We supply operator-run surveillance sites inside shops, banks and warehouses, and our customers want one ready-built unit they can steer from the console they already own.
We need an indoor pan-tilt head with a colour box camera and a motorised zoom lens.

1. Load: 6.8 kg in all, camera and lens included, with its centre 51 mm above the surface it stands on. Heavier cameras with 1/4-20 threads must fit.
2. Movement: pan at least 300° at 10°/s or more; tilt at least 65° up and down at 2°/s or more. The installer sets all end points without opening the unit.
3. It holds its aim with the power off, on a shelf up to 3° out of level.
4. Camera: 2/3 inch colour sensor, C-mount (1"-32, 17.526 mm), 12.5 to 75 mm f/1.8 lens. Zoom and focus each run end to end within 10 s. Sensor position varies by 0.4 mm either way and must be corrected; the lens must end upright.
5. Console: 24 V AC, 1 A, on left, right, up, down, common and earth; no signal goes back. The camera gets 12 V DC, 0.5 A. Movement and camera together take 22 W at most. Lens lines are separate, ±12 V at 0.2 A. Video is 1 V into 75 ohms, on BNC.
6. Shelf: four holes for M6 or 1/4 inch screws on 128 x 104 mm. One person installs it, and the head comes off for service with the shelf screws left in.
7. At every angle it stays inside a cylinder 500 mm across and 500 mm high, cables apart. Mass as shipped: 6.5 kg at most.
8. Dry rooms; moved a few minutes in each hour.
9. Volume 2,000 a year. Factory cost aim: 400 dollars, without lens and sensor board.
10. We are a sheet-metal and machining shop. We cannot grind gears, and every casting or moulding tool is bought outside, so keep those few.

## Design

**Eight newton-metres above the axis**

The load decides the tilt drive, so I start there. I could hang the camera in a cradle with its weight on the tilt axis, which would need hardly any torque. But camera and lens come to about 220 mm long. On the axis they would sweep at least 110 mm below it, just where the drive wants to be. The drive would move into a leg, and a 50 mm motor there widens one side by about as much. So the camera stands on a table that swings over a central housing.

The housing's crown has a radius of 68 mm about the tilt axis. With 1.5 mm of air, a 3 mm table and a 1.5 mm rubber pad, the load stands 74 mm above the axis and its centre 125 mm above. I give the tilt 75° each way. At the end the load asks 6.8 x 9.81 x 0.125 x sin 75° = 8.1 N m. I work with 8.4 to allow for the yoke.

The head must hold this unpowered. A spur train of the same ratio would lean on the motor's 0.15 N m drag brake: 0.15 x 32/28 x 30 = 5.1 N m, and the camera would sink. A single-start worm of module 1.5 on an 18 mm pitch diameter has a lead angle of 4.8° and locks at any friction above 0.08. Two starts would double the speed, but such a worm locks itself only above 0.16, which grease doesn't promise.

The wheel has 30 teeth and carries 8.4 / 0.0225 = 373 N. We can't grind gears, so I buy a matched set, a hardened worm with a throated bronze wheel. The motor gives 15 rpm and 1.3 N m. Through 28:32 spur gears and the worm that is 15 x 6 x 28/32 / 30 = 2.6°/s. At a starting friction of 0.17 the worm passes 31% and the spur gears some 97%, so about 13 N m reaches the yoke; I rate it at 12.

The mesh needs its 31.5 mm centre distance kept, and a bent chassis can't promise that. One milled aluminium block therefore holds both worm bearings and the bush beside the wheel. The chassis, 4 mm 5052 sheet, carries this block and the other bush.

The yoke is a die casting in A380. Its right hub takes all the torque on a 1:10 taper. At 6 N m the M5 screw pulls about 6 kN, and the taper holds 6000 x 0.15 x 0.0057 / 0.20 = 26 N m, twice the drive's peak. The left hub has a stub that slides in the shaft's end and takes up the yoke's width.

**Less than one turn of pan**

The same 30:1 worm here would turn the head at 1.6°/s from an 8 rpm motor. A 17-tooth brass pinion on a 68-tooth aluminium gear gives 12°/s and 0.7 x 4 = 2.8 N m, which I rate at 2.5. On a shelf leaning 3°, the fully tilted load pulls sideways with 8.4 x sin 3° = 0.44 N m. The drag brake holds 0.15 x 4 = 0.6.

The motor sets the drum's size. Its body reaches 57.5 mm from the pan axis, so the drum is 128 mm across at its foot and tapers to 122. It is die cast too: a turned one would start as 3.5 kg of billet.

A steel spindle turns in two 6805 bearings with centres 24 mm apart. The tipping moment puts 8.4 / 0.024 = 350 N on each. The upper bearing is pressed in and sits on a snap ring that carries the weight; the lower one slides, so the two can't load each other.

I stop pan at 174° each way. As it never makes a full turn, the tilt harness passes through the spindle's 16 mm bore and no slip ring is needed.

**Setting the ends from outside**

The console gives power and takes no signal, so an encoder would have nobody to talk to. Each direction's lead passes its own roller switch, which leaves the reverse free.

For pan, a toothed acetal ring shows between drum and housing. A thumb turns it against a wave washer to set the right end. The left end's cam has a set screw, which a key reaches through the 3 mm gap under the ring. The two tilt cams are set through plugged holes in the housing.

If a switch fails, hard stops take over. A pin in the pan gear meets a tab in the drum at 176.5° and saves the harness. An arm on the tilt shaft meets the chassis floor at 77.5°, while the yoke's skirt still clears the drum by about 0.9 mm as drawn. That gap is to be checked on the first castings.

**One person at the shelf**

With a one-piece bracket fixed to the drum, one person would have to steady the whole head while driving the shelf screws, and take them out again for service. I use two pieces of 4 mm sheet. The channel goes on the shelf first. The saddle, already screwed under the drum, drops between its walls, and flared notches find two studs. Two M6 screws and four flange nuts close it.

At 6 N m each nut clamps with about 5 kN. With the clamped points 29 mm apart on both walls, friction holds 2 x 5000 x 0.15 x 0.029 = 43 N m against 8.4. The faces stay free of paint so that the clamping lasts.

**Camera and lens**

The zoom lens and sensor board are bought. Two 12 V micro motors of 30 rpm drive 84-tooth rings on the lens through 20-tooth pinions, at 43°/s. Zoom takes 270 / 43 = 6.3 s and focus 350 / 43 = 8.1 s. Each pinion slips on a spring clutch when its ring meets the lens's own stop.

The lens screws into a brass ring that slides and turns in the camera's front. A wheel on the ring's thread moves it 0.5 mm each way, and two soft-tipped screws lock both focus and roll.

Case and lens cover are sawn from extrusions, whose dies cost less than moulds of that size. The cover is slit underneath, so it springs onto its plates whatever its tolerance.

The cost aim also shapes the mouldings. Both housing halves come from one mould and both side covers from another.

**Building and opening it**

The drum is filled first: upper bearing, switches, spindle, lower bearing, gear, then the motor on its plate. The two pan switches slide in slots and are set against a 0.25 mm feeler while the drum is open; the tilt pair are set the same way before the housing closes. The motor board rides on the drum's floor, with slack in its leads so that the floor can come away. The worm block is built on the bench and lowered into the chassis.

The yoke drops over the closed housing, and its hubs go in from the sides. The camera follows, on a plate with four screws from above. A heavier camera takes the same plate: its 1/4-20 screws come up through it, and their heads sink into eyes in the table. The plate is 120 mm wide and its four screws stand 110 mm apart across the table, which leaves 102 mm between their heads. At 72 mm apart, any camera over 64 mm wide would cover them.

The cord enters the drum through a grommet and is held by a clip. The camera's signal cable hangs in a loop beside the head, and its 12 V lead has a plug of its own.

**Check against the brief**

- Load: met; 12 N m rated against 8.4 at full tilt. The friction figure behind it is to be tested. A heavier camera on the plate stands 3 mm higher, which adds 0.2 N m.
- Fit of heavier cameras: met up to 102 mm wide, with one thread or two 50 mm apart; missed beyond that, as a wider camera can cover the four table screws. The buyer has yet to name the widest camera he wants to carry, and the yoke's die waits for that. For one over 102 mm, a wider plate and places further out for its screws and their posts in the yoke have to be worked out; the model doesn't have them. A thread less than 10 mm deep needs shorter screws.
- Pan 348° at 12°/s, tilt 75° each way at 2.6°/s: met, if the camera's cables are laid with slack for half a turn each way. Starting the pan with the heaviest load is to be tested. End points set from outside: met.
- Holding unpowered: tilt met, as the worm locks above a friction of 0.08, and with the drag brake's 0.15 x 32/28 = 0.17 N m behind it holds down to about 0.03. Pan to be tested: the brake holds 0.6 N m against the load's 0.44, and the camera's cables pull too.
- 2/3 inch sensor, C-mount, 12.5 to 75 mm f/1.8 lens, sensor correction 0.5 mm each way against 0.4, upright lens: met.
- Zoom 6.3 s, focus 8.1 s: to be tested under load, where these motors slow down. Focus needs 24.5 of the 30 rpm to finish in 10 s.
- Supply: current met. The motors draw 0.3 and 0.5 A, 0.8 A together against 1 A. Power is 6 + 10 W for them and 6 W for the camera, 22 W with nothing to spare, so the real draw must be measured before release.
- Lens lines: separate, as asked. What the lens motors draw at starting and with the clutch slipping isn't shown yet, and has to stay within 0.2 A.
- Video: the BNC socket is on the camera's back. Video level: to be tested.
- Shelf holes and removal: met, with four 7 mm holes on 128 x 104 mm. One person can fit the channel alone, and the head lifts out of it after two screws and four nuts.
- Space: met. The lens cover's top edge sweeps 211 mm about the tilt axis, which stands 228 mm up: 439 mm high and about 427 mm across.
- Mass: estimated at 5.3 to 5.9 kg, under 6.5; to be weighed.
- Duty: to be tested.
- Cost: not costed. The 400 dollars stay open until the parts are priced at 2,000 a year, which must come before any tool is ordered. Plain AC motors, no encoder or slip ring, shared moulds and extrusions serve it. The casting and moulding tools bought outside come to two dies and four moulds.

I accept some weak spots. The gap at the ring is open and only the bearings are sealed, so this head stays indoors. At the start of a move the worm wastes two thirds of its power. The pan stop pin is 2 mm thick: at 2.7 N m it takes 90 N near its tip and bends to about 440 MPa, which a hardened pin bears, but it is no handle for pushing the head round. The blow of a loaded head at 12°/s comes on top and has to be worked out; if it is too much, the pin must be thicker. Setting four switches by feeler costs bench time.

design.py (build123d, millimetres) builds the pieces and their assembly, and ends with product, the parts list, where each made piece names the folder of its shop programs. Its other words: bodies: what moves as one, the first standing still; joins: how the copies of a body hold; joints: a tree, each at 0 in the pose drawn; stops: copies that meet at the end of a range; couples: gears, screws, belts and cables; followers: pushed along until they touch; springs: their two ends; cables: drawn only; order: each copy with the way it comes from, and how far; show: about six seconds of the product at work; stands: false if it is held, hung or bolted down; mounted: what a wall, door or bench holds; yearly: how many are made in a year; spec: the ratings, loads, sizes and flows of such a product; drives: what moves each axis; tools: tool points with their payload. Part 1 of 4:

FILE: design.py
"""Indoor pan-tilt head on a two-piece bracket, with a colour box camera and a 6:1 motor zoom lens."""

import math

from build123d import *


# ---------------------------------------------------------------- pose and travel
BASE_TURN = 36  # the bracket's centre line from the head's; pan is at mid travel when they agree
TILT = 11
PAN_SWING, TILT_SWING = 174, 75  # each way, to the limit switches
PAN_LEAD, TILT_LEAD = 4, 14  # a switch trips this far before the middle of its cam's lobe
TILT_STOP = 77.5  # the hard stop, before the yoke's skirt can meet the drum
ZOOM_SWING, FOCUS_SWING, IRIS_SWING = 135, 175, 30  # between the lens's own stops
AXIS_Z = 228  # tilt axis above the floor
OPTICAL_Z = 114  # optical axis above the tilt axis
CAMERA_Y = -50  # the camera's front, ahead of the tilt axis

# ---------------------------------------------------------------- general
PITCH = {1.6: 0.35, 2: 0.4, 3: 0.5, 4: 0.7, 5: 0.8, 6: 1, 6.35: 1.27}
CLEAR = {1.6: 1.8, 2: 2.4, 3: 3.4, 4: 4.5, 5: 5.5, 6: 6.6}
HEADS = {"cap": {4: (7, 4), 5: (8.5, 5)}, "button": {4: (7.6, 2.2), 6: (10.5, 3.3), 6.35: (11.1, 3.3)},
         "pan": {1.6: (3.2, 1.3), 2: (4, 1.6), 2.9: (5.5, 2.4), 3: (5.6, 2.4)}, "sunk": {3: (6.72, 1.86), 4: (8.96, 2.48)}}  # across, high
STOP_NUTS = {4: (7, 3.2, 5)}  # across flats, height of the hexagon, height
FLANGE_NUT = (10, 6, 14.2, 1.1)  # DIN 6923 M6: across flats, height, flange, its edge
SPRING_PINS = {3: (0.6, 0.6, 0.36), 4: (0.8, 0.75, 0.48)}  # wall, tapered end, slot
SHEET, BAR, EXTRUSION = "aluminium 5052-H32", "aluminium 6061-T6", "aluminium 6063-T6"
PLATE, BEND_R = 4, 5  # bracket, drum floor and chassis
STEEL_T = 2  # motor plates
WALL, INSIDE_R = 2.5, 0.8  # mouldings and die castings
EDGE = 0.3  # lead-in on turned corners
BACKLASH = 0.08  # taken off each tooth
PIN, PIN_HOLE, PIN_SLIP, DOWEL_L, DOWEL_DEPTH = 3, 2.98, 3.02, 8, 5  # dowels are pressed into one piece and slip into the other
PIN_SLOT = (0.5, PIN + 0.1)  # the second dowel of a pair stands in a slot that points to the first
UP = (Align.CENTER, Align.CENTER, Align.MIN)
DOWN = (Align.CENTER, Align.CENTER, Align.MAX)


def polar(r, angle):
    return r * math.cos(math.radians(angle)), r * math.sin(math.radians(angle))


def corners(x, y):
    return [(x, y), (-x, y), (-x, -y), (x, -y)]


def facing(at, way, x_dir=None):
    """A place on a face, with its z along the face's normal."""
    return Location(Plane(origin=at, z_dir=way, x_dir=x_dir))


def octagon(w, h, across, up, inset=0):
    """A rectangle with its corners cut off by across x up, its sides moved in by inset."""
    slope = math.atan2(up, across)
    x, y = w / 2 - inset, h / 2 - inset
    near, low = w / 2 - across - inset * math.tan(slope / 2), h / 2 - up - inset * math.tan(math.pi / 4 - slope / 2)
    return [(x, low), (near, y), (-near, y), (-x, low), (-x, -low), (-near, -y), (near, -y), (x, -low)]


def stepped(start, *steps, edge=EDGE, bore=False):
    """The (r, z) line of a turned face that rises from start through steps (diameter, end), with its outer corners chamfered."""
    side, line = -1 if bore else 1, []
    for k, (d, end) in enumerate(steps):
        r = d / 2
        proud = [not 0 <= n < len(steps) or side * (r - steps[n][0] / 2) > edge for n in (k - 1, k + 1)]
        line += [(r - side * edge, start), (r, start + edge)] if proud[0] else [(r, start)]
        line += [(r, end - edge), (r - side * edge, end)] if proud[1] else [(r, end)]
        start = end
    return line


def mesh(teeth, turn, toward, mate, near=0):
    """How a mate with so many teeth stands, that lies in the direction toward from a gear which stands at turn."""
    return near + (toward + 180 + 180 / mate + (toward - turn) * teeth / mate - near) % (360 / mate)


# ---------------------------------------------------------------- bracket
BASE_W, BASE_D, BASE_H = 162, 152, 76
BASE_KNEE, BASE_CORNER = 32, 5  # where the walls start to slope
BASE_HOLE = 7  # for 1/4 inch or M6 screws
BASE_HOLES = corners(64, 52) + [(0, -36), (0, 0), (0, 36)]
PIVOT_Z = 54
# The pivot screw and a flush stud clamp each wall at two places 29 apart, on faces masked from the coat. At 6 N m on their nuts, friction holds 43 N m where the rated load asks 8.4.
STUD_Y, STUD_Z, STUD_D, STUD_L = 27, 43.5, 6, 16
SADDLE_PLAY = 1  # for the scatter of both pieces' bends; the nuts draw the walls together
SADDLE_W, SADDLE_D, SADDLE_TOP, SADDLE_FOOT = BASE_W - 2 * PLATE - SADDLE_PLAY, 76, 87, 36
STUD_NOTCH, NOTCH_LEAD = (2 * (STUD_Z - SADDLE_FOOT), CLEAR[STUD_D]), 1.5  # a slot centred on the edge, with a flared mouth
SADDLE_HOLES = corners(42, 22)
BASE_SIDE = [(BASE_D / 2, 0), (BASE_D / 2, BASE_KNEE), (SADDLE_D / 2, BASE_H), (-SADDLE_D / 2, BASE_H), (-BASE_D / 2, BASE_KNEE), (-BASE_D / 2, 0)]

# ---------------------------------------------------------------- bought units that set sizes
MOTOR_D, MOTOR_GEARHEAD = 50, 14
PAN_MOTOR_L, PAN_MOTOR_SHAFT_L, TILT_MOTOR_L, TILT_MOTOR_SHAFT_L = 36, 16, 52, 14
MOTOR_OFFSET, MOTOR_SHAFT, MOTOR_FLAT = 10, 6, 2.5  # the shaft stands off the middle; flat from its axis
MOTOR_BOSS, MOTOR_HOLES, MOTOR_OUTLET = 12, corners(14, 14), 135
MOTOR_PILOT = MOTOR_BOSS + 0.03
SWITCH_L, SWITCH_H, SWITCH_T, SWITCH_FOOT, SWITCH_HOLES = 19.8, 10.2, 6.4, 2.9, [(-4.75, 0), (4.75, 0)]
SWITCH_TAGS, SWITCH_TAG_L = (-8, 0.8, 8), 6.4
LEVER_HINGE, LEVER_L, LEVER_RISE, LEVER_LIFT, LEVER_TRAVEL, ROLLER = (-8.6, 7.6), 16, 3.4, 12.5, 10.5, 4.8
LEVER_PRESSED = 9.5  # the roller is then 0.55 past the switching point, and 0.27 short of the lever's stop
# Each switch slides in slots. It is pushed in until its lever bottoms on a 0.25 feeler over the lobe, which takes out its scatter of 0.8; then its screws are tightened, and get wicking thread lock.
SWITCH_TRIM, NUT_PLATE = 1, (15, 6, 1.5)
ROLLER_X, ROLLER_Y = (h + a + b for h, a, b in zip(LEVER_HINGE, polar(LEVER_L, LEVER_LIFT - LEVER_PRESSED), polar(LEVER_RISE, 90 + LEVER_LIFT - LEVER_PRESSED)))
PAN_BEARING, WORM_BEARING, WORM_RING = (25, 37, 7), (8, 22, 7), 12.5  # 6805 and 608, sealed; the 608's inner ring
CIRCLIP_T, CIRCLIP_W, CIRCLIP_GAP, CIRCLIP_GROOVE, CIRCLIP_SLOT = 1.5, 2.3, 7, 38.2, 1.6  # snap ring SB 37; it has no lugs, so spacer and inner rings turn clear of it
SHAFT_CLIP_T, SHAFT_CLIP_GROOVE, SHAFT_CLIP_SLOT = 1, 11.5, 1.1  # DIN 471 12
SHIM_D, SHIM_T = 18, 0.5  # DIN 988, chosen in steps of 0.1
BUSH_D, BUSH_L, WHEEL_BUSH_L, BUSH_FLANGE, BUSH_T = 18, 8, 12, 24, 3
KEY, KEY_L, KEY_DEPTH, KEY_ROOM = 4, 10, 2.5, 1.8  # DIN 6885 A
HUB_KEY, HUB_KEY_DEPTH, HUB_KEY_ROOM = 3, 1.8, 1.4
LOCK_NUT_D, LOCK_NUT_H = 38, 7  # KM5
RING_WAVE, MOUNT_WAVE, WAVE_H, WAVE_T = (29, 34.6), (31, 36.5), 1.7, 0.4  # wave washers, 3.8 high when free
PAN_MOTOR_LEAD, TILT_MOTOR_LEAD = (Rot(0, 0, MOTOR_OUTLET) * facing((MOTOR_D / 2 + 1, 0, 6 - length), (1, 0, 0)) for length in (PAN_MOTOR_L, TILT_MOTOR_L))
CLIP_T, EYE_T, WASHER_T = 1.2, 0.75, {4: 0.8, 5: 2}

# ---------------------------------------------------------------- the lens's N20 gear motors
MICRO_W = 12  # width
MICRO_H = 10  # thickness over the flats
MICRO_GEARS = 9  # gearbox length
MICRO_CAN = 15  # motor length behind the gearbox
MICRO_BACK = 27  # length behind the front, terminals or encoder included
MICRO_SHAFT = 3  # shaft diameter
MICRO_FLAT = 2.5  # shaft over its flat
MICRO_SHAFT_L = 10  # shaft length from the front
MICRO_BOSS = 4  # boss round the shaft, diameter
MICRO_BOSS_H = 0.8  # boss height
MICRO_APART = 9  # the two M1.6 threads, centre to centre
MICRO_ENCODER = 0  # width of the encoder's board, 0 without

# ---------------------------------------------------------------- drum, measured up from its lower rim; its +x points to the bracket's front
DRUM_Z, DRUM_TURN = SADDLE_TOP + 1, BASE_TURN - 90
DRUM_FOOT, DRUM_TOP, DRUM_H = 128, 122, 102
DECK, DECK_T = 94, 3
BOSS_D, BOSS_FOOT, BOSS_CORED = 46, 63.5, 35.6  # the bearing housing
LOWER_BEARING, UPPER_BEARING = 63, 87
# The upper bearing is pressed onto its circlip, and sets the spindle's height. The lower one slides in its seat, short of its circlip, so that neither loads the other.
PAN_SEATS, BEARING_FLOAT = (PAN_BEARING[1] + 0.01, PAN_BEARING[1] - 0.02), 0.3  # H7 below, N7 above
CIRCLIPS = (LOWER_BEARING + PAN_BEARING[2] + BEARING_FLOAT, UPPER_BEARING - CIRCLIP_T)  # their undersides; each lies on the flank that its bearing pushes it to
GROOVES = (CIRCLIPS[0] + CIRCLIP_T - CIRCLIP_SLOT, CIRCLIPS[1])  # their lower flanks
DRUM_BORE = stepped(BOSS_FOOT, (PAN_SEATS[0], CIRCLIPS[0]), (PAN_SEATS[1], DECK), edge=0.5, bore=True)
FLOOR_D, FLOOR_TOP = 122, SADDLE_TOP + PLATE - DRUM_Z
POST_R, MOTOR_POST_R, DOWEL_R, POST_D, POST_DRAFT = 54.5, 51, 56, 7.5, 0.6
FLOOR_POSTS, MOTOR_POSTS, MOTOR_SEAT = (72, 180, 288), (36, 144, 216, 324), 43
STOP_R, STOP_TAB, STOP_RIB, STOP_PIN, STOP_PIN_L = 30, (11, 1.6), (14, 5), 2, 12  # pin and tab meet at 176.5 degrees each way
PAN_CAM_TIP, SWITCH_RAISE, SWITCH_PAD = 27.5, 4.5, (17, 9, 2)
PAN_SWITCH_X = PAN_CAM_TIP + ROLLER / 2 + ROLLER_Y
PAN_SWITCHES = [facing((PAN_SWITCH_X, -ROLLER_X, DECK), (0, 0, 1), (0, 1, 0)), facing((-PAN_SWITCH_X, -ROLLER_X, DECK + SWITCH_RAISE + SWITCH_T), (0, 0, -1), (0, 1, 0))]
PAN_SWITCH_SEATS = [(facing((side * PAN_SWITCH_X, -ROLLER_X, DECK + high), (0, 0, 1), (0, 1, 0)), DECK_T + high) for side, high in ((1, 0), (-1, SWITCH_RAISE))]  # place, wall
DECK_HOLE, DECK_HOLES = 11, [(46, 15), (-46, 15)]  # each switch's two-way plug passes
INLET_ANGLE, INLET_Z, INLET_D, CORD_D, CLIP_D = 205, 23.4, 18, 6.5, 6  # the cord's five-way plug passes the bare hole, and the clip squeezes the cord
INLET = facing((*polar(DRUM_FOOT / 2 - (DRUM_FOOT - DRUM_TOP) / 2 * INLET_Z / DRUM_H, INLET_ANGLE), INLET_Z), (*polar(1, INLET_ANGLE), 0))
FLOOR_SCREWS = [facing((*polar(POST_R, a), FLOOR_TOP), (0, 0, -1)) for a in FLOOR_POSTS]
MOTOR_PLATE_SCREWS = [facing((*polar(MOTOR_POST_R, a), MOTOR_SEAT), (0, 0, -1)) for a in MOTOR_POSTS]
DOWEL_POSTS = MOTOR_POSTS[::2]
MOTOR_PLATE_DOWELS = [facing((*polar(DOWEL_R, a), MOTOR_SEAT), (0, 0, -1)) for a in DOWEL_POSTS]
FLOOR_NUTS, CLINCH_D = [(y, x) for x, y in SADDLE_HOLES], 6.4
BOARD_T, BOARD_R, BOARD_HOLE, STANDOFF_D, STANDOFF_L = 1.6, 2, 3.2, 4.2, 10
MOTOR_BOARD, MOTOR_BOARD_HOLES, MOTOR_BOARD_X = (42, 66), corners(17, 29), -19
FLOOR_STANDOFFS = [(MOTOR_BOARD_X + x, y) for x, y in MOTOR_BOARD_HOLES]
MOTOR_HEADERS = {"supply": (-3, -21, 5, 0), "left limit": (-15, 0, 2, 0), "right limit": (-5, 0, 2, 0), "pan motor": (8, 22, 3, 0), "tilt": (12, 0, 3, 0)}  # x, y, pins, turn
MOTOR_HEADER_PITCH, CAMERA_HEADER_PITCH = 2.5, 2  # JST XH and PH
EARTH_STUD = (-5, -44)
CLIP_R, CLIP_REACH, CLIP_POST_D, CLIP_POST_L = 46, 11, 7.1, 20  # the cord's P-clip
CLIP_POST = tuple(a + b for a, b in zip(polar(CLIP_R, INLET_ANGLE), polar(CLIP_REACH, INLET_ANGLE - 90)))

# ---------------------------------------------------------------- pan drive
MODULE, PAN_TEETH, PINION_TEETH = 1, 68, 17
PAN_CENTRES = MODULE * (PAN_TEETH + PINION_TEETH) / 2
PAN_MOTOR_X = PAN_CENTRES - MOTOR_OFFSET
PAN_PLATE, PAN_PLATE_R, PAN_PLATE_HOLE = (-49, 53, 37), 59, 28  # from x, to x, half width; trimmed to a radius; way for the harness
GEAR_W, GEAR_LAND, LAND_D = 8, 2, 28.5  # gear, spacer and collar touch only the bearings' inner rings, which are 28.8 across
GEAR_Z = LOWER_BEARING - GEAR_LAND - GEAR_W
GEAR_OUTSIDE = stepped(-GEAR_LAND, (LOCK_NUT_D, 0), (MODULE * (PAN_TEETH + 2), GEAR_W), (LAND_D, GEAR_W + GEAR_LAND))
GEAR_INSIDE = stepped(-GEAR_LAND, (PAN_BEARING[0] + 0.02, GEAR_W + GEAR_LAND), bore=True)
STOP_PIN_SEAT = Pos(*polar(STOP_R, DRUM_TURN + 180 - BASE_TURN), GEAR_W)  # opposite the drum's rib at mid travel
HUB_D, HUB_L, SMALL_BORE, SET_SCREW_L = 14, 6, MOTOR_SHAFT + 0.02, 4
PINION_W = 9
PINION_OUTSIDE = stepped(0, (MODULE * (PINION_TEETH + 2), PINION_W), (HUB_D, PINION_W + HUB_L))
PINION_INSIDE = stepped(0, (SMALL_BORE, PINION_W + HUB_L), bore=True)
PINION_SCREW = facing((0, HUB_D / 2, PINION_W + HUB_L / 2), (0, 1, 0))
SPACER_Z, COLLAR_Z = LOWER_BEARING + PAN_BEARING[2], UPPER_BEARING + PAN_BEARING[2]
SPACER_BORE = PAN_BEARING[0] + 0.05  # the lock nut, at 20 N m, clamps gear, inner rings, spacer and collar solid; none of its force passes the balls
SPACER_OUTSIDE, SPACER_INSIDE = stepped(SPACER_Z, (LAND_D, UPPER_BEARING)), stepped(SPACER_Z, (SPACER_BORE, UPPER_BEARING), bore=True)
CAM_Z, PAN_CAM_T, PAN_CAM_H, PAN_CAM_HUB, PAN_CAM_FILLET = COLLAR_Z + 1.5, 3.5, 11.5, 18, 3
COLLAR_OUTSIDE = [(LAND_D / 2, COLLAR_Z), (LAND_D / 2, COLLAR_Z + 0.5), (PAN_CAM_HUB, COLLAR_Z + 0.5), (PAN_CAM_HUB, CAM_Z)]
COLLAR_INSIDE = stepped(COLLAR_Z, (SPACER_BORE, CAM_Z), bore=True)[:-2] + [(SPACER_BORE / 2, CAM_Z)]
PAN_LOBE = (1, 14, PAN_CAM_TIP - 3)  # half angles of the lobe's top and foot, and the foot's radius
PAN_TONGUE = polar(PAN_LOBE[2], PAN_LOBE[1])[1]
PAN_CAM_TURN, RING_TURN = DRUM_TURN - BASE_TURN - PAN_SWING - PAN_LEAD, DRUM_TURN + 180 - BASE_TURN + PAN_SWING + PAN_LEAD  # both at full sweep

# ---------------------------------------------------------------- toothed ring, which sets the right pan limit
RING_Z, RING_D, RING_H, RING_TEETH, RING_TOOTH = 105, 115, 6, 68, 2.5
RING_HUB, NECK_D, LUG_DROP, LUG_T = 35, 28.8, 5.4, 4.5
RING_TAB, RING_PLAIN = (1.2, 3, 1.5), 1  # the pointer under its rim, in line with the lug, and the gaps each side of it that are left full
FEELER_WINDOW, FEELER_WINDOW_X = (11, 16, 2), PAN_CAM_TIP + 4  # a feeler passes down it to the lug
SWEEP_R, SWEEP_PIN_L, SWEEP_SLOT, RING_SWING = 21.5, 24, PIN + 0.3, 180  # a pin in the spindle stops ring and cam at full sweep; each turns from there to shorten it
SWEEP_ANGLE = PAN_CAM_TURN - math.degrees(math.asin((PAN_TONGUE + PIN / 2) / SWEEP_R))
RING_PLAY = math.degrees((SWEEP_SLOT - PIN) / 2 / SWEEP_R)
PAN_CAM_BORE = NECK_D + 0.04
PAN_CAM_SCREW = facing((0, PAN_CAM_HUB, (DRUM_H + RING_Z) / 2 - CAM_Z), (0, 1, 0))  # it sets the left limit; a key reaches it through the gap under the ring

# ---------------------------------------------------------------- spindle, in the drum's heights
CHASSIS_FOOT = -21  # below the tilt axis
SPINDLE_FOOT, SPINDLE_BORE, SPINDLE_PITCH, FLANGE_D, SPIGOT_D = 43.5, 16, 1.5, 50, 24
NUT_TOP, FLANGE_FOOT, FLANGE_TOP = GEAR_Z - GEAR_LAND, RING_Z + RING_H + WAVE_H, AXIS_Z + CHASSIS_FOOT - DRUM_Z
SPINDLE_RELIEF = (22.8, NUT_TOP - 1, NUT_TOP + 1.5)
SPINDLE_TOP = FLANGE_TOP + 3
SPINDLE_OUTSIDE = stepped(SPINDLE_FOOT, (PAN_BEARING[0], CAM_Z), (NECK_D, FLANGE_FOOT), (FLANGE_D, FLANGE_TOP), (SPIGOT_D - 0.04, SPINDLE_TOP), edge=0.5)
SPINDLE_INSIDE = stepped(SPINDLE_FOOT, (SPINDLE_BORE, SPINDLE_TOP), edge=1, bore=True)
BARB_PANEL, BARB_L = 3.2, 3
BARB_GROOVES = [(SPINDLE_BORE + 1.4, z, z + BARB_L + 0.6) for z in (SPINDLE_FOOT + BARB_PANEL - 0.2, SPINDLE_TOP - BARB_PANEL - BARB_L - 0.4)]  # for the harness bushes
KEY_Z = LOWER_BEARING - KEY_L / 2 - 0.2
FLANGE_HOLES = [polar(20.5, 45 + 90 * k) for k in range(4)]
SWEEP_PIN = Pos(*polar(SWEEP_R, SWEEP_ANGLE), FLANGE_TOP)

# ---------------------------------------------------------------- tilt drive, measured from the middle of the tilt axis
CHASSIS_X, CHASSIS_Y, CHASSIS_TOP, CHASSIS_CORNER = 64, 38, 50, 8
SHAFT_D, SHAFT_PLAY, SHAFT_END, SHAFT_THREAD = 12, 0.04, 72.4, 15
JOURNAL = SHAFT_D - SHAFT_PLAY
# The right hub is drawn onto a 1:10 taper by its screw, at 6 N m. It grips with 88 MPa and holds 26 N m, twice the drive's peak; the key only clocks it.
TAPER, TAPER_X = 1 / 10, CHASSIS_X - PLATE
TAPER_END = JOURNAL - TAPER * (SHAFT_END - TAPER_X)
HUB_KEY_X, HUB_KEY_CROWN = (TAPER_X + SHAFT_END) / 2, round((JOURNAL + TAPER_END) / 4, 1)
STUB_D, STUB_L, STUB_BORE_L = 8, 14, 16  # the left hub's stub slides in the shaft's end, and takes up the yoke's width
SHAFT_OUTSIDE = stepped(-SHAFT_END, (JOURNAL, TAPER_X), edge=0.5)[:2] + [(JOURNAL / 2, TAPER_X), (TAPER_END / 2 + TAPER * EDGE / 2, SHAFT_END - EDGE), (TAPER_END / 2 - EDGE, SHAFT_END)]
SHAFT_SLOT = (2 * CHASSIS_TOP, SHAFT_D + 0.5)  # centred on the walls' edge: the shaft drops in with the worm bracket, and the left bush follows
HUB_ROOM = 22  # the right wall stands clear of shaft and hub
# A matched worm set, packed with synthetic EP gear grease. The rated load asks 8.4 N m at full tilt: 375 N on the teeth, and a mean flank pressure of 235 MPa (DIN 3996) where CuSn12 bears 425.
WORM_MODULE, WHEEL_TEETH, WORM_D, WORM_L, WORM_HUB, WORM_PIN = 1.5, 30, 18, 22, 12, 3
WHEEL_X, WHEEL_TIP, WHEEL_W, WHEEL_HUB, WHEEL_HUB_L, WHEEL_PIN, WHEEL_PIN_L = 32, 49, 12, 22, 8, 4, 20
WORM_LEAD, WHEEL_D = math.pi * WORM_MODULE, WORM_MODULE * WHEEL_TEETH  # a lead angle of 4.8 degrees locks itself
WORM_Z = (WHEEL_D + WORM_D) / 2
WHEEL_OUTSIDE = stepped(-WHEEL_W / 2, (WHEEL_TIP, WHEEL_W / 2), (WHEEL_HUB, WHEEL_W / 2 + WHEEL_HUB_L))
WHEEL_INSIDE = stepped(-WHEEL_W / 2, (SHAFT_D, WHEEL_W / 2 + WHEEL_HUB_L), bore=True)
STOP_ARM_X, STOP_ARM_T, STOP_ARM_LAND = -46, 8, (13, 19.5)  # its lands meet the chassis floor, this far from under the axis
STOP_ARM_LANDS = [tuple(a + b for a, b in zip(polar(-CHASSIS_FOOT - PLATE, 180 - TILT_STOP), polar(along, 90 - TILT_STOP))) for along in STOP_ARM_LAND]
WHEEL_PIN_AT = (WHEEL_W + WHEEL_HUB_L) / 2
SHAFT_PINS = (WHEEL_X - WHEEL_PIN_AT, STOP_ARM_X)
WINDOW = (15, 38)  # in the chassis floor, under the wheel
# The worm bracket is one block, measured from the middle of the worm. It holds the worm's bearings and the wheel's bush, so the mesh's forces close within it.
# The wheel runs on a shim against that bush's flange, which centres it to 0.05; a second shim and a circlip behind the bush set the end float.
EAR_GAP, EAR_FRONT, EAR_REAR, BRACKET_HALF, BRACKET_TOP, BRACKET_X, BRACKET_FILLET = 18.5, -32.5, 28, 14.5, 15.5, 18, 2
BRACKET_FLOOR, BRACKET_FOOT, WHEEL_ROOM = WHEEL_W / 2 + SHIM_T + BUSH_T, CHASSIS_FOOT + PLATE - WORM_Z, WHEEL_TIP + 2
CHEEK_Y, CHEEK_TOP = -EAR_FRONT, -20  # it stands on two cheeks beside the wheel, which reach in to the spindle's flange; the rear one ends under the motor plate
END_FLOAT, WHEEL_BUSH_END = 0.05, WHEEL_X + WHEEL_W / 2 + SHIM_T + WHEEL_BUSH_L
SHIMS = (WHEEL_X + WHEEL_W / 2, WHEEL_BUSH_END + END_FLOAT)
SHAFT_CLIP_X = SHIMS[1] + SHIM_T
SHAFT_GROOVE = (SHAFT_CLIP_GROOVE, SHAFT_CLIP_X + SHAFT_CLIP_T - SHAFT_CLIP_SLOT, SHAFT_CLIP_X + SHAFT_CLIP_T)
BEARING_END, BRACKET_LIP = EAR_GAP + WORM_BEARING[2], 18
BRACKET_PIVOT = ((BRACKET_X - BRACKET_HALF) / 2, CHEEK_Y - 4)  # on this dowel it swings into line with the left bush
BRACKET_HOLES, BRACKET_THREAD = [(BRACKET_PIVOT[0] + x, y) for x, y in corners(12, BRACKET_PIVOT[1])], 9.5
GREASE_HOLE, GREASE_HOLE_D = facing((5, EAR_FRONT, -17.5), (0, -1, 0)), 6  # behind the housing's grease plug
BRACKET_PLATE_HOLES, BRACKET_DOWELS = [(-10.5, z) for z in (-10.5, 10.5)], [(13.5, z) for z in (10, -10)]
NUT_THREAD, NUT_PITCH, NUT_NOSE, NUT_BORE, NUT_HEAD, NUT_L = 23, 1, 21, 16, 27, 11
NUT_RELIEF = (21.4, 6, 8)
NUT_LOCK, NUT_LOCK_L = facing((BRACKET_X, EAR_FRONT + 3.5, 0), (1, 0, 0)), 8
NUT_OUTSIDE = stepped(0, (NUT_NOSE, 1.5), (NUT_THREAD, NUT_RELIEF[2]), (NUT_HEAD, NUT_L))
NUT_INSIDE = stepped(0, (NUT_BORE, NUT_L), bore=True)
TRANSFER_TEETH, TILT_PINION_TEETH, TRANSFER_W, TRANSFER_HUB, TRANSFER_ANGLE = 32, 28, 5, 16, 178  # the motor's shaft, seen from the worm
TRANSFER_CENTRES = MODULE * (TRANSFER_TEETH + TILT_PINION_TEETH) / 2
WORM_END, WORM_FLAT, WORM_FLAT_L = EAR_REAR + TILT_MOTOR_SHAFT_L, 3.3, 11.5
TRANSFER_Y = WORM_END - 0.5  # the gears' outer faces; their hubs lie toward the bearings
TRANSFER_BORES = {TRANSFER_TEETH: WORM_BEARING[0] + 0.02, TILT_PINION_TEETH: SMALL_BORE}
TRANSFER_OUTSIDE = {teeth: stepped(0, (MODULE * (teeth + 2), TRANSFER_W), (TRANSFER_HUB, TRANSFER_W + HUB_L)) for teeth in TRANSFER_BORES}
TRANSFER_INSIDE = {teeth: stepped(0, (bore, TRANSFER_W + HUB_L), bore=True) for teeth, bore in TRANSFER_BORES.items()}
TRANSFER_SCREW, TRANSFER_SCREW_L = facing((0, TRANSFER_HUB / 2, TRANSFER_W + HUB_L / 2 - 0.2), (0, 1, 0)), 5
WORM_OUTSIDE = stepped(-EAR_GAP, (WORM_HUB, -WORM_L / 2), (WORM_D + 2 * WORM_MODULE, WORM_L / 2), (WORM_HUB, EAR_GAP))
WORM_INSIDE = stepped(-EAR_GAP, (WORM_BEARING[0] + 0.02, EAR_GAP), bore=True)
WORM_SHAFT_OUTSIDE = stepped(-BEARING_END, (WORM_BEARING[0], WORM_END), edge=0.5)
WORM_PIN_AT = (WORM_L / 2 + EAR_GAP) / 2
WORM_GAP = WORM_LEAD / 2 + BACKLASH  # at the pitch line
TILT_SHAFT_AT = polar(TRANSFER_CENTRES, TRANSFER_ANGLE)
TILT_MOTOR_AT = polar(TRANSFER_CENTRES + MOTOR_OFFSET, TRANSFER_ANGLE)
TILT_MOTOR_HOLES = [tuple(c + a + b for c, a, b in zip(TILT_MOTOR_AT, polar(x, TRANSFER_ANGLE), polar(y, TRANSFER_ANGLE + 90))) for x, y in MOTOR_HOLES]
TILT_PLATE = [(BRACKET_X, -BRACKET_HALF), (BRACKET_X, BRACKET_HALF), (-18, 22), (-60, 22), (-60, -19), (-18, -19)]
CAM_T, TILT_CAM_TIP, TILT_CAM_HUB, TILT_DWELL, TILT_SWITCH_DROP = 6, 13.5, 10.8, 8, 12
TILT_CAM_X = CHASSIS_X + BUSH_T - BUSH_L - 0.5 - CAM_T
TILT_CAM_SCREW = facing((-TILT_CAM_HUB, 0, CAM_T / 2), (-1, 0, 0))  # it faces the housing's key hole when the head stands at that limit
SIDES = [Rot(0, 0, 0), Rot(0, 0, 180)]  # right and left
TILT_SWITCH = Rot(-TILT_SWITCH_DROP, 0, 0) * facing((CHASSIS_X - PLATE, TILT_CAM_TIP + ROLLER / 2 + ROLLER_Y, ROLLER_X), (-1, 0, 0), (0, 0, -1))
TILT_BOARD, TILT_BOARD_HOLES, TILT_BOARD_AT = (55, 24), [(-23, 0), (21, 7.5)], Pos(-11.5, -29, CHASSIS_FOOT + STANDOFF_L)
TILT_STANDOFFS = [tuple((TILT_BOARD_AT * Pos(x, y)).position)[:2] for x, y in TILT_BOARD_HOLES]
TILT_HEADERS = {"harness": (0, 7, 3, 0), "motor": (-12.5, 7, 3, 0), "up limit": (12, 7, 2, 0), "down limit": (-12.5, -5, 2, 0)}

# ---------------------------------------------------------------- upper housing
HOUSING_X, HOUSING_Y, HOUSING_FOOT, SEAM = 70.5, 46, -25, 0.6
HOUSING_R, HOUSING_KEEL, HOUSING_SHOULDER, HOUSING_DRAFT, LIP = 68, -28.5, 8, 1, 2.5
HOUSING_HOLES, HOUSING_CUP, HOUSING_BORE = [(-20, 43), (20, 43)], 7, 26
HOUSING_SCREWS = [side * facing((CHASSIS_X, y, z), (1, 0, 0)) for side in SIDES for y, z in HOUSING_HOLES]
HOUSING_FACE = Location((SEAM / 2, -HOUSING_Y, 0), (0, 0, HOUSING_DRAFT))
PORT_HOLE, GREASE_PORT = 8, HOUSING_FACE * facing((42, 0, 18), (0, -1, 0))  # a grey plug, in front of the worm wheel
KEY_PORT = HOUSING_FACE * facing((TILT_CAM_X + CAM_T / 2 - SEAM / 2, 0, 0), (0, -1, 0))  # a plugged hole through which a key sets the tilt limit

# ---------------------------------------------------------------- yoke, measured from the middle of the tilt axis
TABLE_Z, TABLE_Y, TABLE_T, PAD_T = 72.5, 60.5, 3, 1.5
LEG_IN, LEG_OUT, LEG_DRAFT, LEG_DROP, LEG_R = 72, 85.5, 0.7, 62, 50
SKIRT_MIDDLE, SKIRT_END, SKIRT_IN = 52, 41, 55
SLOT_W, SLOT_L, SLOT_EYE, CAMERA_SCREWS = 7.1, 63.5, 13.5, [(0, -25), (0, 25)]  # for 1/4-20 camera screws, whose heads pass the eyes at its ends
CAMERA_PLATE, CAMERA_PLATE_T, TABLE_HOLES = (120, 86, 4), 3, corners(55, 38)  # the camera lifts off on its plate after four screws from above, whose heads clear a camera 102 wide
TABLE_RIBS, RIB_H, LEG_RIBS, LEG_POST = (-38, 38), 8, (0, 66, 114, 180), 8.5
LEG_WINDOW = (72, 31, -41.5)  # wide, high, middle
LEG_BOSS, LEG_BOSS_X, HUB_SLEEVE, HUB_FLANGE, HUB_T = 38, 81, 20, 37, 3
HUB_HOLES = [polar(14.25, 45 + 90 * k) for k in range(4)]
HUB_LEN, HUB_BORE, IDLER_LEN = LEG_BOSS_X - TAPER_X - 0.5, 10.5, LEG_BOSS_X - SHAFT_END - 1
HUB_OUTSIDE = stepped(-HUB_LEN, (HUB_SLEEVE - 0.04, 0), (HUB_FLANGE, HUB_T), edge=0.5)
HUB_MOUTH = JOURNAL - TAPER * (LEG_BOSS_X - HUB_LEN - TAPER_X)
HUB_INSIDE = [(HUB_MOUTH / 2 + EDGE, -HUB_LEN), ((HUB_MOUTH - TAPER * EDGE) / 2, EDGE - HUB_LEN), (HUB_BORE / 2, (HUB_MOUTH - HUB_BORE) / TAPER - HUB_LEN), (HUB_BORE / 2, HUB_T)]
IDLER_OUTSIDE = stepped(SHAFT_END - LEG_BOSS_X - STUB_L, (STUB_D - 0.02, -IDLER_LEN), (HUB_SLEEVE - 0.04, 0), (HUB_FLANGE, HUB_T), edge=0.5)
COVER_H, COVER_TOP, COVER_CORNER, COVER_DRAFT, SCALLOP, PLUG_HOLE = 14.5, 36, 8, 4, 12, 16
COVER_LOW_HOLES = [(-44.5, -55), (44.5, -55)]
COVER_TOP_HOLES = [(-49, 61.5), (49, 61.5)]
HUB_SCREWS = [side * facing((LEG_BOSS_X, y, z), (1, 0, 0)) for side in SIDES for y, z in HUB_HOLES]
COVER_SCREWS = [side * facing((LEG_OUT, y, z), (1, 0, 0)) for side in SIDES for y, z in COVER_LOW_HOLES]
COVER_TOP_SCREWS = [side * facing((LEG_OUT, y, z), (1, 0, 0)) for side in SIDES for y, z in COVER_TOP_HOLES]
PAD = (2 * LEG_OUT - 2, 2 * TABLE_Y - 2, 3)

# ---------------------------------------------------------------- camera; z runs forward along the optical axis from its front, y up
C_THREAD, C_PITCH, C_LENGTH, C_FOCUS = 25.4, 25.4 / 32, 4, 17.526  # C-mount, 1"-32 UN
CAMERA, CAMERA_L, CASE_WALL, CASE_FLOOR = (62, 52, 7, 7), 120, 1.8, 4
THICK_T, THIN_T = 6, 2  # end plates of camera and lens
CASE_L = CAMERA_L - THICK_T - THIN_T
# Back focus: the mount ring slides and turns in the camera's front, and a wave washer pulls it back against a knurled wheel on its thread.
# The lens is held upright, the wheel moves it 0.5 each way, and two set screws lock both settings.
MOUNT_FLANGE, MOUNT_RING_D, MOUNT_RING_PLAY, MOUNT_THREAD, MOUNT_PITCH, MOUNT_COLLAR_T = 5, 30.5, 0.03, 30, 0.75, 1.5
MOUNT_RING_END = -THICK_T - WAVE_H - MOUNT_COLLAR_T
THUMB_WHEEL_D, THUMB_WHEEL_T, THUMB_WHEEL_LAND = 57, 4, (38, 0.5)  # it stands 2.5 above the case
THUMB_WHEEL_OUTSIDE, THUMB_WHEEL_INSIDE = stepped(0, THUMB_WHEEL_LAND, (THUMB_WHEEL_D, THUMB_WHEEL_T), edge=0.2), stepped(0, (MOUNT_THREAD, THUMB_WHEEL_T), edge=0.2, bore=True)
MOUNT_RELIEF, FILTER_D, FILTER_T, FILTER_SHIFT = (28.9, -0.6, 1), 20, 2, 0.7  # the filter lengthens the way to the sensor by its shift
FILTER_Z, C_CORE = MOUNT_RING_END + 1, round(C_THREAD - 1.082 * C_PITCH, 2)
MOUNT_RING_OUTSIDE = stepped(MOUNT_RING_END, (MOUNT_WAVE[1], MOUNT_RING_END + MOUNT_COLLAR_T), (MOUNT_RING_D - MOUNT_RING_PLAY, 0), (MOUNT_THREAD, MOUNT_FLANGE))
MOUNT_RING_BORES = [(FILTER_D - 2, FILTER_Z), (FILTER_D + 0.1, FILTER_Z + FILTER_T), (C_CORE, MOUNT_FLANGE - C_LENGTH - 1), (C_THREAD, MOUNT_FLANGE)]
SOFT_SCREW_L = 8  # nylon-tipped, so that they mark neither a thread nor the lens
MOUNT_RING_SCREWS = [(facing((*polar(half, angle), THICK_T / 2), (*polar(1, angle), 0)), half - MOUNT_RING_D / 2) for half, angle in ((CAMERA[1] / 2, 90), (CAMERA[0] / 2, 180))]  # place, wall
PORTS, PORT_D, PORT_BOSS, PORT_SLIT = corners(25, 20), 2.3, 3.2, 1.2
FOOT_W, FOOT_L, FOOT_H, FOOT_SCREWS = 30, 84, OPTICAL_Z - CAMERA[1] / 2 - TABLE_Z - PAD_T - CAMERA_PLATE_T, [(0, -35), (0, 35)]
CASE_SCREWS = [facing((x, -CAMERA[1] / 2, CAMERA_Y - y), (0, -1, 0)) for x, y in FOOT_SCREWS]
CAMERA_BOARD, CAMERA_BOARD_HOLES, SENSOR_POST, BOARD_POST = (42, 36), corners(17, 14), 10, 30
BOARD_Z = [-THICK_T - SENSOR_POST - BOARD_T - k * (BOARD_POST + BOARD_T) for k in range(3)]
SENSOR, SENSOR_PLUG, SENSOR_WINDOW = (20, 17), (4.5, 14, 6), 0.8  # the CCD's package, the module's header, and the window above the image
VIDEO_HEADERS = {"sensor": (-15, 0, 6, 90), "power": (15, 0, 4, 90)}
POWER_HEADERS = {"supply": (6, -13.5, 2, 0), "cord": (9, -6, 5, 0), "video": (16.5, 3.5, 4, 90), "lens": (3, 13.5, 6, 0), "socket": (-16.5, 4, 3, 90)}  # no two have the same number of pins, so each plug fits only its own
POWER_HOLE, POWER_INLET = 5, facing((7, CAMERA[1] / 2, -12), (0, 1, 0))
POST_FLATS, TIE_W, TIE_T, TIE_LOOP, TIE_Z = 5.5, 2.5, 1, 7.6, -34  # a cable tie binds the 12 V pair to a board post
BNC_D, BNC_AT, CORD_HOLE, CORD_GRIP, CORD_AT = 9.5, (-16, -6), (12.7, 11.4), 6.6, (10, 6)  # the bushing closes to its grip on the 7 mm cord
LENS_SOCKET_D, LENS_SOCKET_L, LENS_SOCKET_AT = 12, 9.5, (15, -13)  # GX12

# ---------------------------------------------------------------- bought zoom lens, in the camera's frame; its cam, glass groups, helicoid and stops are inside it
LENS_D, LENS_NECK, LENS_CORE, FILTER_THREAD, FILTER_PITCH, FOCUS_PITCH = 51, 36, 44, 49, 0.75, 4
IRIS_Z, IRIS_T, IRIS_DRIVE, IRIS_DRIVE_D = 17, 2, (-28, 8), 14
NECK_END, ZOOM_RING, FOCUS_RING, BARREL_END = 12.5, (26, 46), (57, MOUNT_FLANGE + 90), 74
BARREL_OUTSIDE = stepped(MOUNT_FLANGE - C_LENGTH, (C_THREAD, MOUNT_FLANGE), (LENS_NECK, NECK_END), (LENS_D - 3, ZOOM_RING[0]), (LENS_CORE, ZOOM_RING[1]), (LENS_D, FOCUS_RING[0] - 3), (LENS_CORE, BARREL_END))
RELAY_D, GLASS_D, GLASS_Z, GLASS_EDGE, GLASS_RISE = 18, 45, 80, 9, 4.4
BARREL_INSIDE = stepped(MOUNT_FLANGE - C_LENGTH, (RELAY_D, IRIS_Z), (LENS_CORE - 4, IRIS_Z + IRIS_T), (RELAY_D + 6, ZOOM_RING[0]), (LENS_CORE - 8, BARREL_END), bore=True)
FOCUS_INSIDE = stepped(FOCUS_RING[0], (LENS_CORE, GLASS_Z), (GLASS_D, GLASS_Z + GLASS_EDGE), (FILTER_THREAD, FOCUS_RING[1]), bore=True)

# ---------------------------------------------------------------- the lens's cover and motor drives
LENS, COVER_WALL, LENS_BACK, LENS_FRONT, OPENING = (94, 72, 18, 12), 1.6, 8, 99, 57
COVER_SLIT = 3  # along the underside: the extrusion springs to the plates whatever its tolerance, and a key reaches the bulkhead's set screw
LENS_PLATE = octagon(*LENS[:2], LENS[2] + 0.6, LENS[3] + 0.4, COVER_WALL + 0.1)  # its corners stay clear of the cover's
BULKHEAD_Z = 47
LENS_POST, LENS_POSTS, BACK_PLATE_T = 35, [(24, 25.5), (-24, 25.5)], 1.5
BACK_PLATE_Z = BULKHEAD_Z - LENS_POST - BACK_PLATE_T
HOOD_D, HOOD_MOUTH, RIM_Z = 56, 53, 100
HOOD_START, HOOD_RELIEF = FOCUS_RING[1] - 4.5, (47.8, FOCUS_RING[1] - 1.6, FOCUS_RING[1])
HOOD_OUTSIDE = stepped(HOOD_START, (FILTER_THREAD, FOCUS_RING[1]), (HOOD_D, RIM_Z))
HOOD_INSIDE = [(GLASS_D / 2, HOOD_START), (GLASS_D / 2, RIM_Z - (HOOD_MOUTH - GLASS_D) / 2), (HOOD_MOUTH / 2, RIM_Z)]
LENS_MODULE, RING_GEAR_TEETH, LENS_PINION_TEETH, LENS_PINION_W = 0.7, 84, 20, 5
RING_GEAR_D, LENS_CENTRES = LENS_MODULE * (RING_GEAR_TEETH + 2), LENS_MODULE * (RING_GEAR_TEETH + LENS_PINION_TEETH) / 2
RING_GEAR_W, RING_GEAR_HUB, LENS_BORE = 8, 57, LENS_D + 0.05  # wide enough for the focus ring's travel
RING_GEAR_OUTSIDE = stepped(0, (RING_GEAR_D, RING_GEAR_W), (RING_GEAR_HUB, RING_GEAR_W + HUB_L), edge=0.2)
RING_GEAR_INSIDE = stepped(0, (LENS_BORE, RING_GEAR_W + HUB_L), bore=True)
RING_GEAR_SCREWS = [facing((*polar(RING_GEAR_HUB / 2, angle), RING_GEAR_W + HUB_L / 2), (*polar(1, angle), 0)) for angle in (60, 120)]
ZOOM_GEAR_Z, FOCUS_GEAR_Z = 41.5, 58.5  # their faces toward the bulkhead
ZOOM_ANGLE, FOCUS_ANGLE, MICRO_POCKET, MICRO_FLOOR, MICRO_PILOT = -30, 210, 16.5, 1.5, MICRO_BOSS + 0.2
MICRO_HOLES = [(side * MICRO_APART / 2, 0) for side in (-1, 1)]
CLUTCH, CLUTCH_COLLAR, CLUTCH_JOURNAL, CLUTCH_STUD, LENS_PINION_Z = (3.5, 29), 11, 6, 4, 8.5  # from the motor's face
CLUTCH_OUTSIDE = stepped(CLUTCH[0], (CLUTCH_COLLAR, LENS_PINION_Z), (CLUTCH_JOURNAL - 0.05, LENS_PINION_Z + LENS_PINION_W - 0.3), (CLUTCH_STUD, CLUTCH[1]))
CLUTCH_BORE, CLUTCH_PILOT = (MICRO_SHAFT + 0.02, MICRO_SHAFT_L + 0.5), (MICRO_SHAFT - 0.2, MICRO_SHAFT_L + 1)  # reamed and drilled: diameter, end
CLUTCH_SCREW = facing((0, CLUTCH_COLLAR / 2, (CLUTCH[0] + LENS_PINION_Z) / 2), (0, 1, 0))
SPRING_WIRE, SPRING_D, SPRING_COILS, SPRING_FREE, SPRING_FITTED = 1, 8, 3, 11, 7.5  # 35 N, so that the pinion slips at 0.055 N m
SPRING_Z = LENS_PINION_Z + LENS_PINION_W + WASHER_T[4]
ZOOM_MOTOR = facing((*polar(LENS_CENTRES, ZOOM_ANGLE), MICRO_FLOOR), (0, 0, -1), (*polar(1, ZOOM_ANGLE + 90), 0))
FOCUS_MOTOR = facing((*polar(LENS_CENTRES, FOCUS_ANGLE), THICK_T - MICRO_FLOOR), (0, 0, 1), (*polar(1, FOCUS_ANGLE + 90), 0))
LENS_LEAD_AT, LENS_LEAD_HOLE, LENS_CORD_HOLE, LENS_CORD_GRIP = (37, 10), 8, (8, 7.3), 3.8  # the bushing closes to its grip on the 4 mm lead
BULKHEAD_SET_SCREW = facing((0, LENS_PLATE[5][1], THICK_T / 2), (0, -1, 0))
BULKHEAD_SCREWS = [facing((x * LENS_PLATE[0][0], y * LENS_PLATE[1][1], THICK_T / 2), (x, y, 0)) for x, y in ((0, 1), (1, 0), (-1, 0))]
FRONT_PLATE_SCREWS = [facing((x, LENS_PLATE[5][1], THICK_T / 2), (0, -1, 0)) for x in (-22, 22)]

LENS_COVER_SCREWS = [Pos(0, 0, z) * place * Pos(0, 0, COVER_WALL + 0.1) for z, places in ((BULKHEAD_Z, BULKHEAD_SCREWS), (LENS_FRONT - THICK_T, FRONT_PLATE_SCREWS)) for place in places]


# ================================================================ sketches and features that pieces share
def section(outside, inside=None):
    """The half section of a turned piece, to revolve about Z."""
    with BuildSketch(Plane.XZ) as half:
        Polygon(*outside, *reversed(inside or [(0, outside[0][1]), (0, outside[-1][1])]), align=None)
    return half.sketch


def band(d, start, end):
    """The half section of a plain round, to revolve about Z."""
    return section([(d / 2, start), (d / 2, end)])


def relief(d, start, end):
    """The half section of a groove in a shaft."""
    return section([(d / 2 + 4, start), (d / 2 + 4, end)], [(d / 2, start), (d / 2, end)])


def toothed(module, teeth):
    """An involute gear's outline, 20 degrees, with a tooth on +X; it stands a little past the blank's tips."""
    pitch = module * teeth / 2
    base, root, tip = pitch * math.cos(math.radians(20)), pitch - 1.25 * module, pitch + 1.05 * module
    involute = lambda r: math.sqrt(r * r / base**2 - 1) - math.acos(base / r)
    half = lambda r: math.degrees(math.pi / 2 / teeth - BACKLASH / 2 / pitch + involute(pitch) - involute(max(r, base)))
    low = max(root, base)
    flank = [low, (2 * low + tip) / 3, tip]
    with BuildSketch() as outline:
        with BuildLine():
            for k in range(teeth):
                at = 360 * k / teeth
                for side in (-1, 1):
                    ThreePointArc(*[polar(r, at + side * half(r)) for r in flank])
                    if low > root:
                        Line(polar(root, at + side * half(low)), polar(low, at + side * half(low)))
                Line(polar(tip, at - half(tip)), polar(tip, at + half(tip)))
                Line(polar(root, at + half(low)), polar(root, at + 360 / teeth - half(low)))
        make_face()
    return outline.sketch


def tooth_gaps(module, teeth, z):
    """What the hob takes out of a blank."""
    outline = toothed(module, teeth)
    with BuildSketch(Plane.XY.offset(z)) as gaps:
        Circle(module * (teeth / 2 + 2))
        add(outline, mode=Mode.SUBTRACT)
    return gaps.sketch


def tapped(d, depth):
    """A blind thread below z = 0, with the tap drill three pitches deeper."""
    with BuildPart() as hole:
        Cylinder(d / 2, depth, align=DOWN)
        Cylinder(round(d - PITCH[d], 1) / 2, depth + 3 * PITCH[d], align=DOWN)
    return hole.part


def dowel_seat():
    """A blind reamed hole below z = 0, with the drill a little deeper."""
    with BuildPart() as hole:
        Cylinder(PIN_HOLE / 2, DOWEL_DEPTH, align=DOWN)
        Cylinder(PIN / 2 - 0.1, DOWEL_DEPTH + 0.5, align=DOWN)
    return hole.part


def switch_slots(seat):
    """The two slots in which a limit switch is trimmed toward its cam."""
    with BuildSketch(seat) as slots:
        with Locations(*SWITCH_HOLES):
            SlotCenterToCenter(2 * SWITCH_TRIM, CLEAR[2], rotation=90)
    return slots.sketch


def bushing_hole(at, d, flats):
    """Two flats keep a cord's bushing from turning."""
    with BuildSketch() as hole:
        with Locations(at):
            Circle(d / 2)
            Rectangle(2 * d, flats, mode=Mode.INTERSECT)
    return hole.sketch


def stud_notch():
    """Its mouth lies on the X axis."""
    mouth = (STUD_NOTCH[1] + 2 * NOTCH_LEAD) / math.sqrt(2)
    with BuildSketch() as notch:
        SlotCenterToCenter(*STUD_NOTCH, rotation=90)
        Rectangle(mouth, mouth, rotation=45)
    return notch.sketch


def channel(width, height):
    """The section of a bent U with its outer floor on z = 0."""
    with BuildSketch(Plane.XZ) as bent:
        with Locations((0, height)):
            RectangleRounded(width, 2 * height, BEND_R + PLATE)
            RectangleRounded(width - 2 * PLATE, 2 * height - 2 * PLATE, BEND_R, mode=Mode.SUBTRACT)
        Rectangle(width, 2 * height, mode=Mode.INTERSECT)
    return bent.sketch


def lobe(tip, top, foot, foot_r):
    """A cam's lobe on +X: two ramps and a dwell."""
    with BuildSketch() as outline:
        with BuildLine():
            ThreePointArc(polar(tip, -top), (tip, 0), polar(tip, top))
            Polyline(polar(tip, top), polar(foot_r, foot), (0, 0), polar(foot_r, -foot), polar(tip, -top))
        make_face()
    return outline.sketch


def pan_cam_outline():
    """The lobe stands on a tongue, whose side meets the spindle's pin."""
    with BuildSketch() as outline:
        add(lobe(PAN_CAM_TIP, *PAN_LOBE))
        Rectangle(polar(PAN_LOBE[2], PAN_LOBE[1])[0], 2 * PAN_TONGUE, align=(Align.MIN, Align.CENTER))
        Circle(PAN_CAM_HUB)
        fillet(outline.vertices().filter_by_position(Axis.X, 0, PAN_CAM_HUB), PAN_CAM_FILLET)
    return outline.sketch


def tilt_cam_outline():
    top = TILT_DWELL
    touch = top + math.degrees(math.acos(TILT_CAM_HUB / TILT_CAM_TIP))
    with BuildSketch() as outline:
        with BuildLine():
            ThreePointArc(polar(TILT_CAM_TIP, -top), (TILT_CAM_TIP, 0), polar(TILT_CAM_TIP, top))
            for side in (1, -1):
                Line(polar(TILT_CAM_TIP, side * top), polar(TILT_CAM_HUB, side * touch))
            ThreePointArc(polar(TILT_CAM_HUB, touch), (-TILT_CAM_HUB, 0), polar(TILT_CAM_HUB, -touch))
        make_face()
    return outline.sketch


def stop_arm_outline():
    (inner, outer), hub = STOP_ARM_LANDS, WHEEL_HUB / 2
    touch = math.degrees(math.atan2(inner[1], inner[0]) + math.acos(hub / math.hypot(*inner)))
    with BuildSketch() as outline:
        with BuildLine():
            upper = [polar(hub, touch), inner, outer]
            Polyline(*upper, *[(x, -y) for x, y in reversed(upper)])
            ThreePointArc(polar(hub, touch), (-hub, 0), polar(hub, -touch))
        make_face()
    return outline.sketch


def housing_outline(x, inset=0):
    """The housing's section: flat front and back, a floor that bellies under the wheel, and a crown that the table swings round."""
    belly = HOUSING_FOOT - HOUSING_KEEL
    floor_r = (HOUSING_Y**2 + belly**2) / (2 * belly)
    with BuildSketch(Plane.YZ.offset(x)) as outline:
        Circle(HOUSING_R - inset)
        Rectangle(2 * (HOUSING_Y - inset), 2 * HOUSING_R + 2, mode=Mode.INTERSECT)
        with Locations((0, HOUSING_KEEL + floor_r)):
            Circle(floor_r - inset, mode=Mode.INTERSECT)
        fillet(outline.vertices().group_by(Axis.Y)[-1], HOUSING_SHOULDER - inset)
        fillet(outline.vertices().group_by(Axis.Y)[0], WALL + 2 - inset)
    return outline.sketch


def leg_outline(plane, inset=0, top=TABLE_Z, corner=0):
    """A leg seen from the side: it narrows from the table to a round end."""
    reach = math.hypot(TABLE_Y, TABLE_Z + LEG_DROP)
    lean = math.degrees(math.atan2(TABLE_Y, TABLE_Z + LEG_DROP) - math.asin(LEG_R / reach))
    y, z = polar(LEG_R - inset, -lean)
    wide = y + (top - inset + LEG_DROP - z) * math.tan(math.radians(lean))
    with BuildSketch(plane) as outline:
        with BuildLine():
            Polyline((y, z - LEG_DROP), (wide, top - inset), (-wide, top - inset), (-y, z - LEG_DROP))
            ThreePointArc((-y, z - LEG_DROP), (0, inset - LEG_R - LEG_DROP), (y, z - LEG_DROP))
        make_face()
        if corner:
            fillet(outline.vertices().group_by(Axis.Y)[-1], corner)
    return outline.sketch


def between_legs(grow=0):
    """The room between the legs seen from the front, up to the table's underside."""
    top, foot = TABLE_Z - TABLE_T, -LEG_DROP - LEG_R - 1
    wide = LEG_IN + grow + (top - foot) * math.tan(math.radians(LEG_DRAFT))
    return [(wide, foot), (LEG_IN + grow, top), (-LEG_IN - grow, top), (-wide, foot)]


def case_room():
    """The hollow of the camera's extrusion, with four open screw ports and a thicker floor."""
    with BuildSketch() as room:
        Polygon(*octagon(*CAMERA, CASE_WALL), align=None)
        with Locations((0, -CAMERA[1] / 2)):
            Rectangle(FOOT_W / 2, 2 * CASE_FLOOR, mode=Mode.SUBTRACT)
        for x, y in PORTS:
            with Locations(Location((x, y), 45 if x * y > 0 else -45)):
                Circle(PORT_BOSS, mode=Mode.SUBTRACT)
                with Locations((math.copysign(PORT_BOSS, x), 0)):
                    Rectangle(2 * PORT_BOSS, 2 * PORT_BOSS, mode=Mode.SUBTRACT)
                Circle(PORT_D / 2)
                with Locations((math.copysign(PORT_BOSS / 2 + 0.5, -x), 0)):
                    Rectangle(PORT_BOSS + 1, PORT_SLIT)
    return room.sketch


# ================================================================ bracket
def make_base_channel():
    with BuildPart() as base:
        extrude(channel(BASE_W, BASE_H), amount=BASE_D / 2, both=True)
        with BuildSketch(Plane.YZ) as side:
            Polygon(*BASE_SIDE, align=None)
            fillet(side.vertices().filter_by_position(Axis.Y, 1, BASE_H), BASE_CORNER)
            with Locations((0, PIVOT_Z)):
                Circle(CLEAR[6] / 2, mode=Mode.SUBTRACT)
        extrude(amount=BASE_W, both=True, mode=Mode.INTERSECT)
        with Locations(*BASE_HOLES):
            Cylinder(BASE_HOLE / 2, PLATE, align=UP, mode=Mode.SUBTRACT)
        with Locations((0, STUD_Y, STUD_Z)):
            Cylinder(STUD_D / 2, BASE_W, rotation=(0, 90, 0), mode=Mode.SUBTRACT)
    return base.part


def make_saddle():
    """Drawn on its back, as it is bent."""
    high = SADDLE_TOP - SADDLE_FOOT
    with BuildPart() as saddle:
        extrude(channel(SADDLE_W, high), amount=SADDLE_D / 2, both=True)
        fillet(saddle.edges().filter_by(Axis.X).group_by(Axis.Z)[-1], BASE_CORNER)
        with Locations((0, 0, SADDLE_TOP - PIVOT_Z)):
            Cylinder(CLEAR[6] / 2, SADDLE_W, rotation=(0, 90, 0), mode=Mode.SUBTRACT)
        extrude(Plane.YZ * Pos(-STUD_Y, high) * stud_notch(), amount=SADDLE_W, both=True, mode=Mode.SUBTRACT)
        with Locations(*SADDLE_HOLES):
            Cylinder(CLEAR[5] / 2, PLATE, align=UP, mode=Mode.SUBTRACT)
    return saddle.part
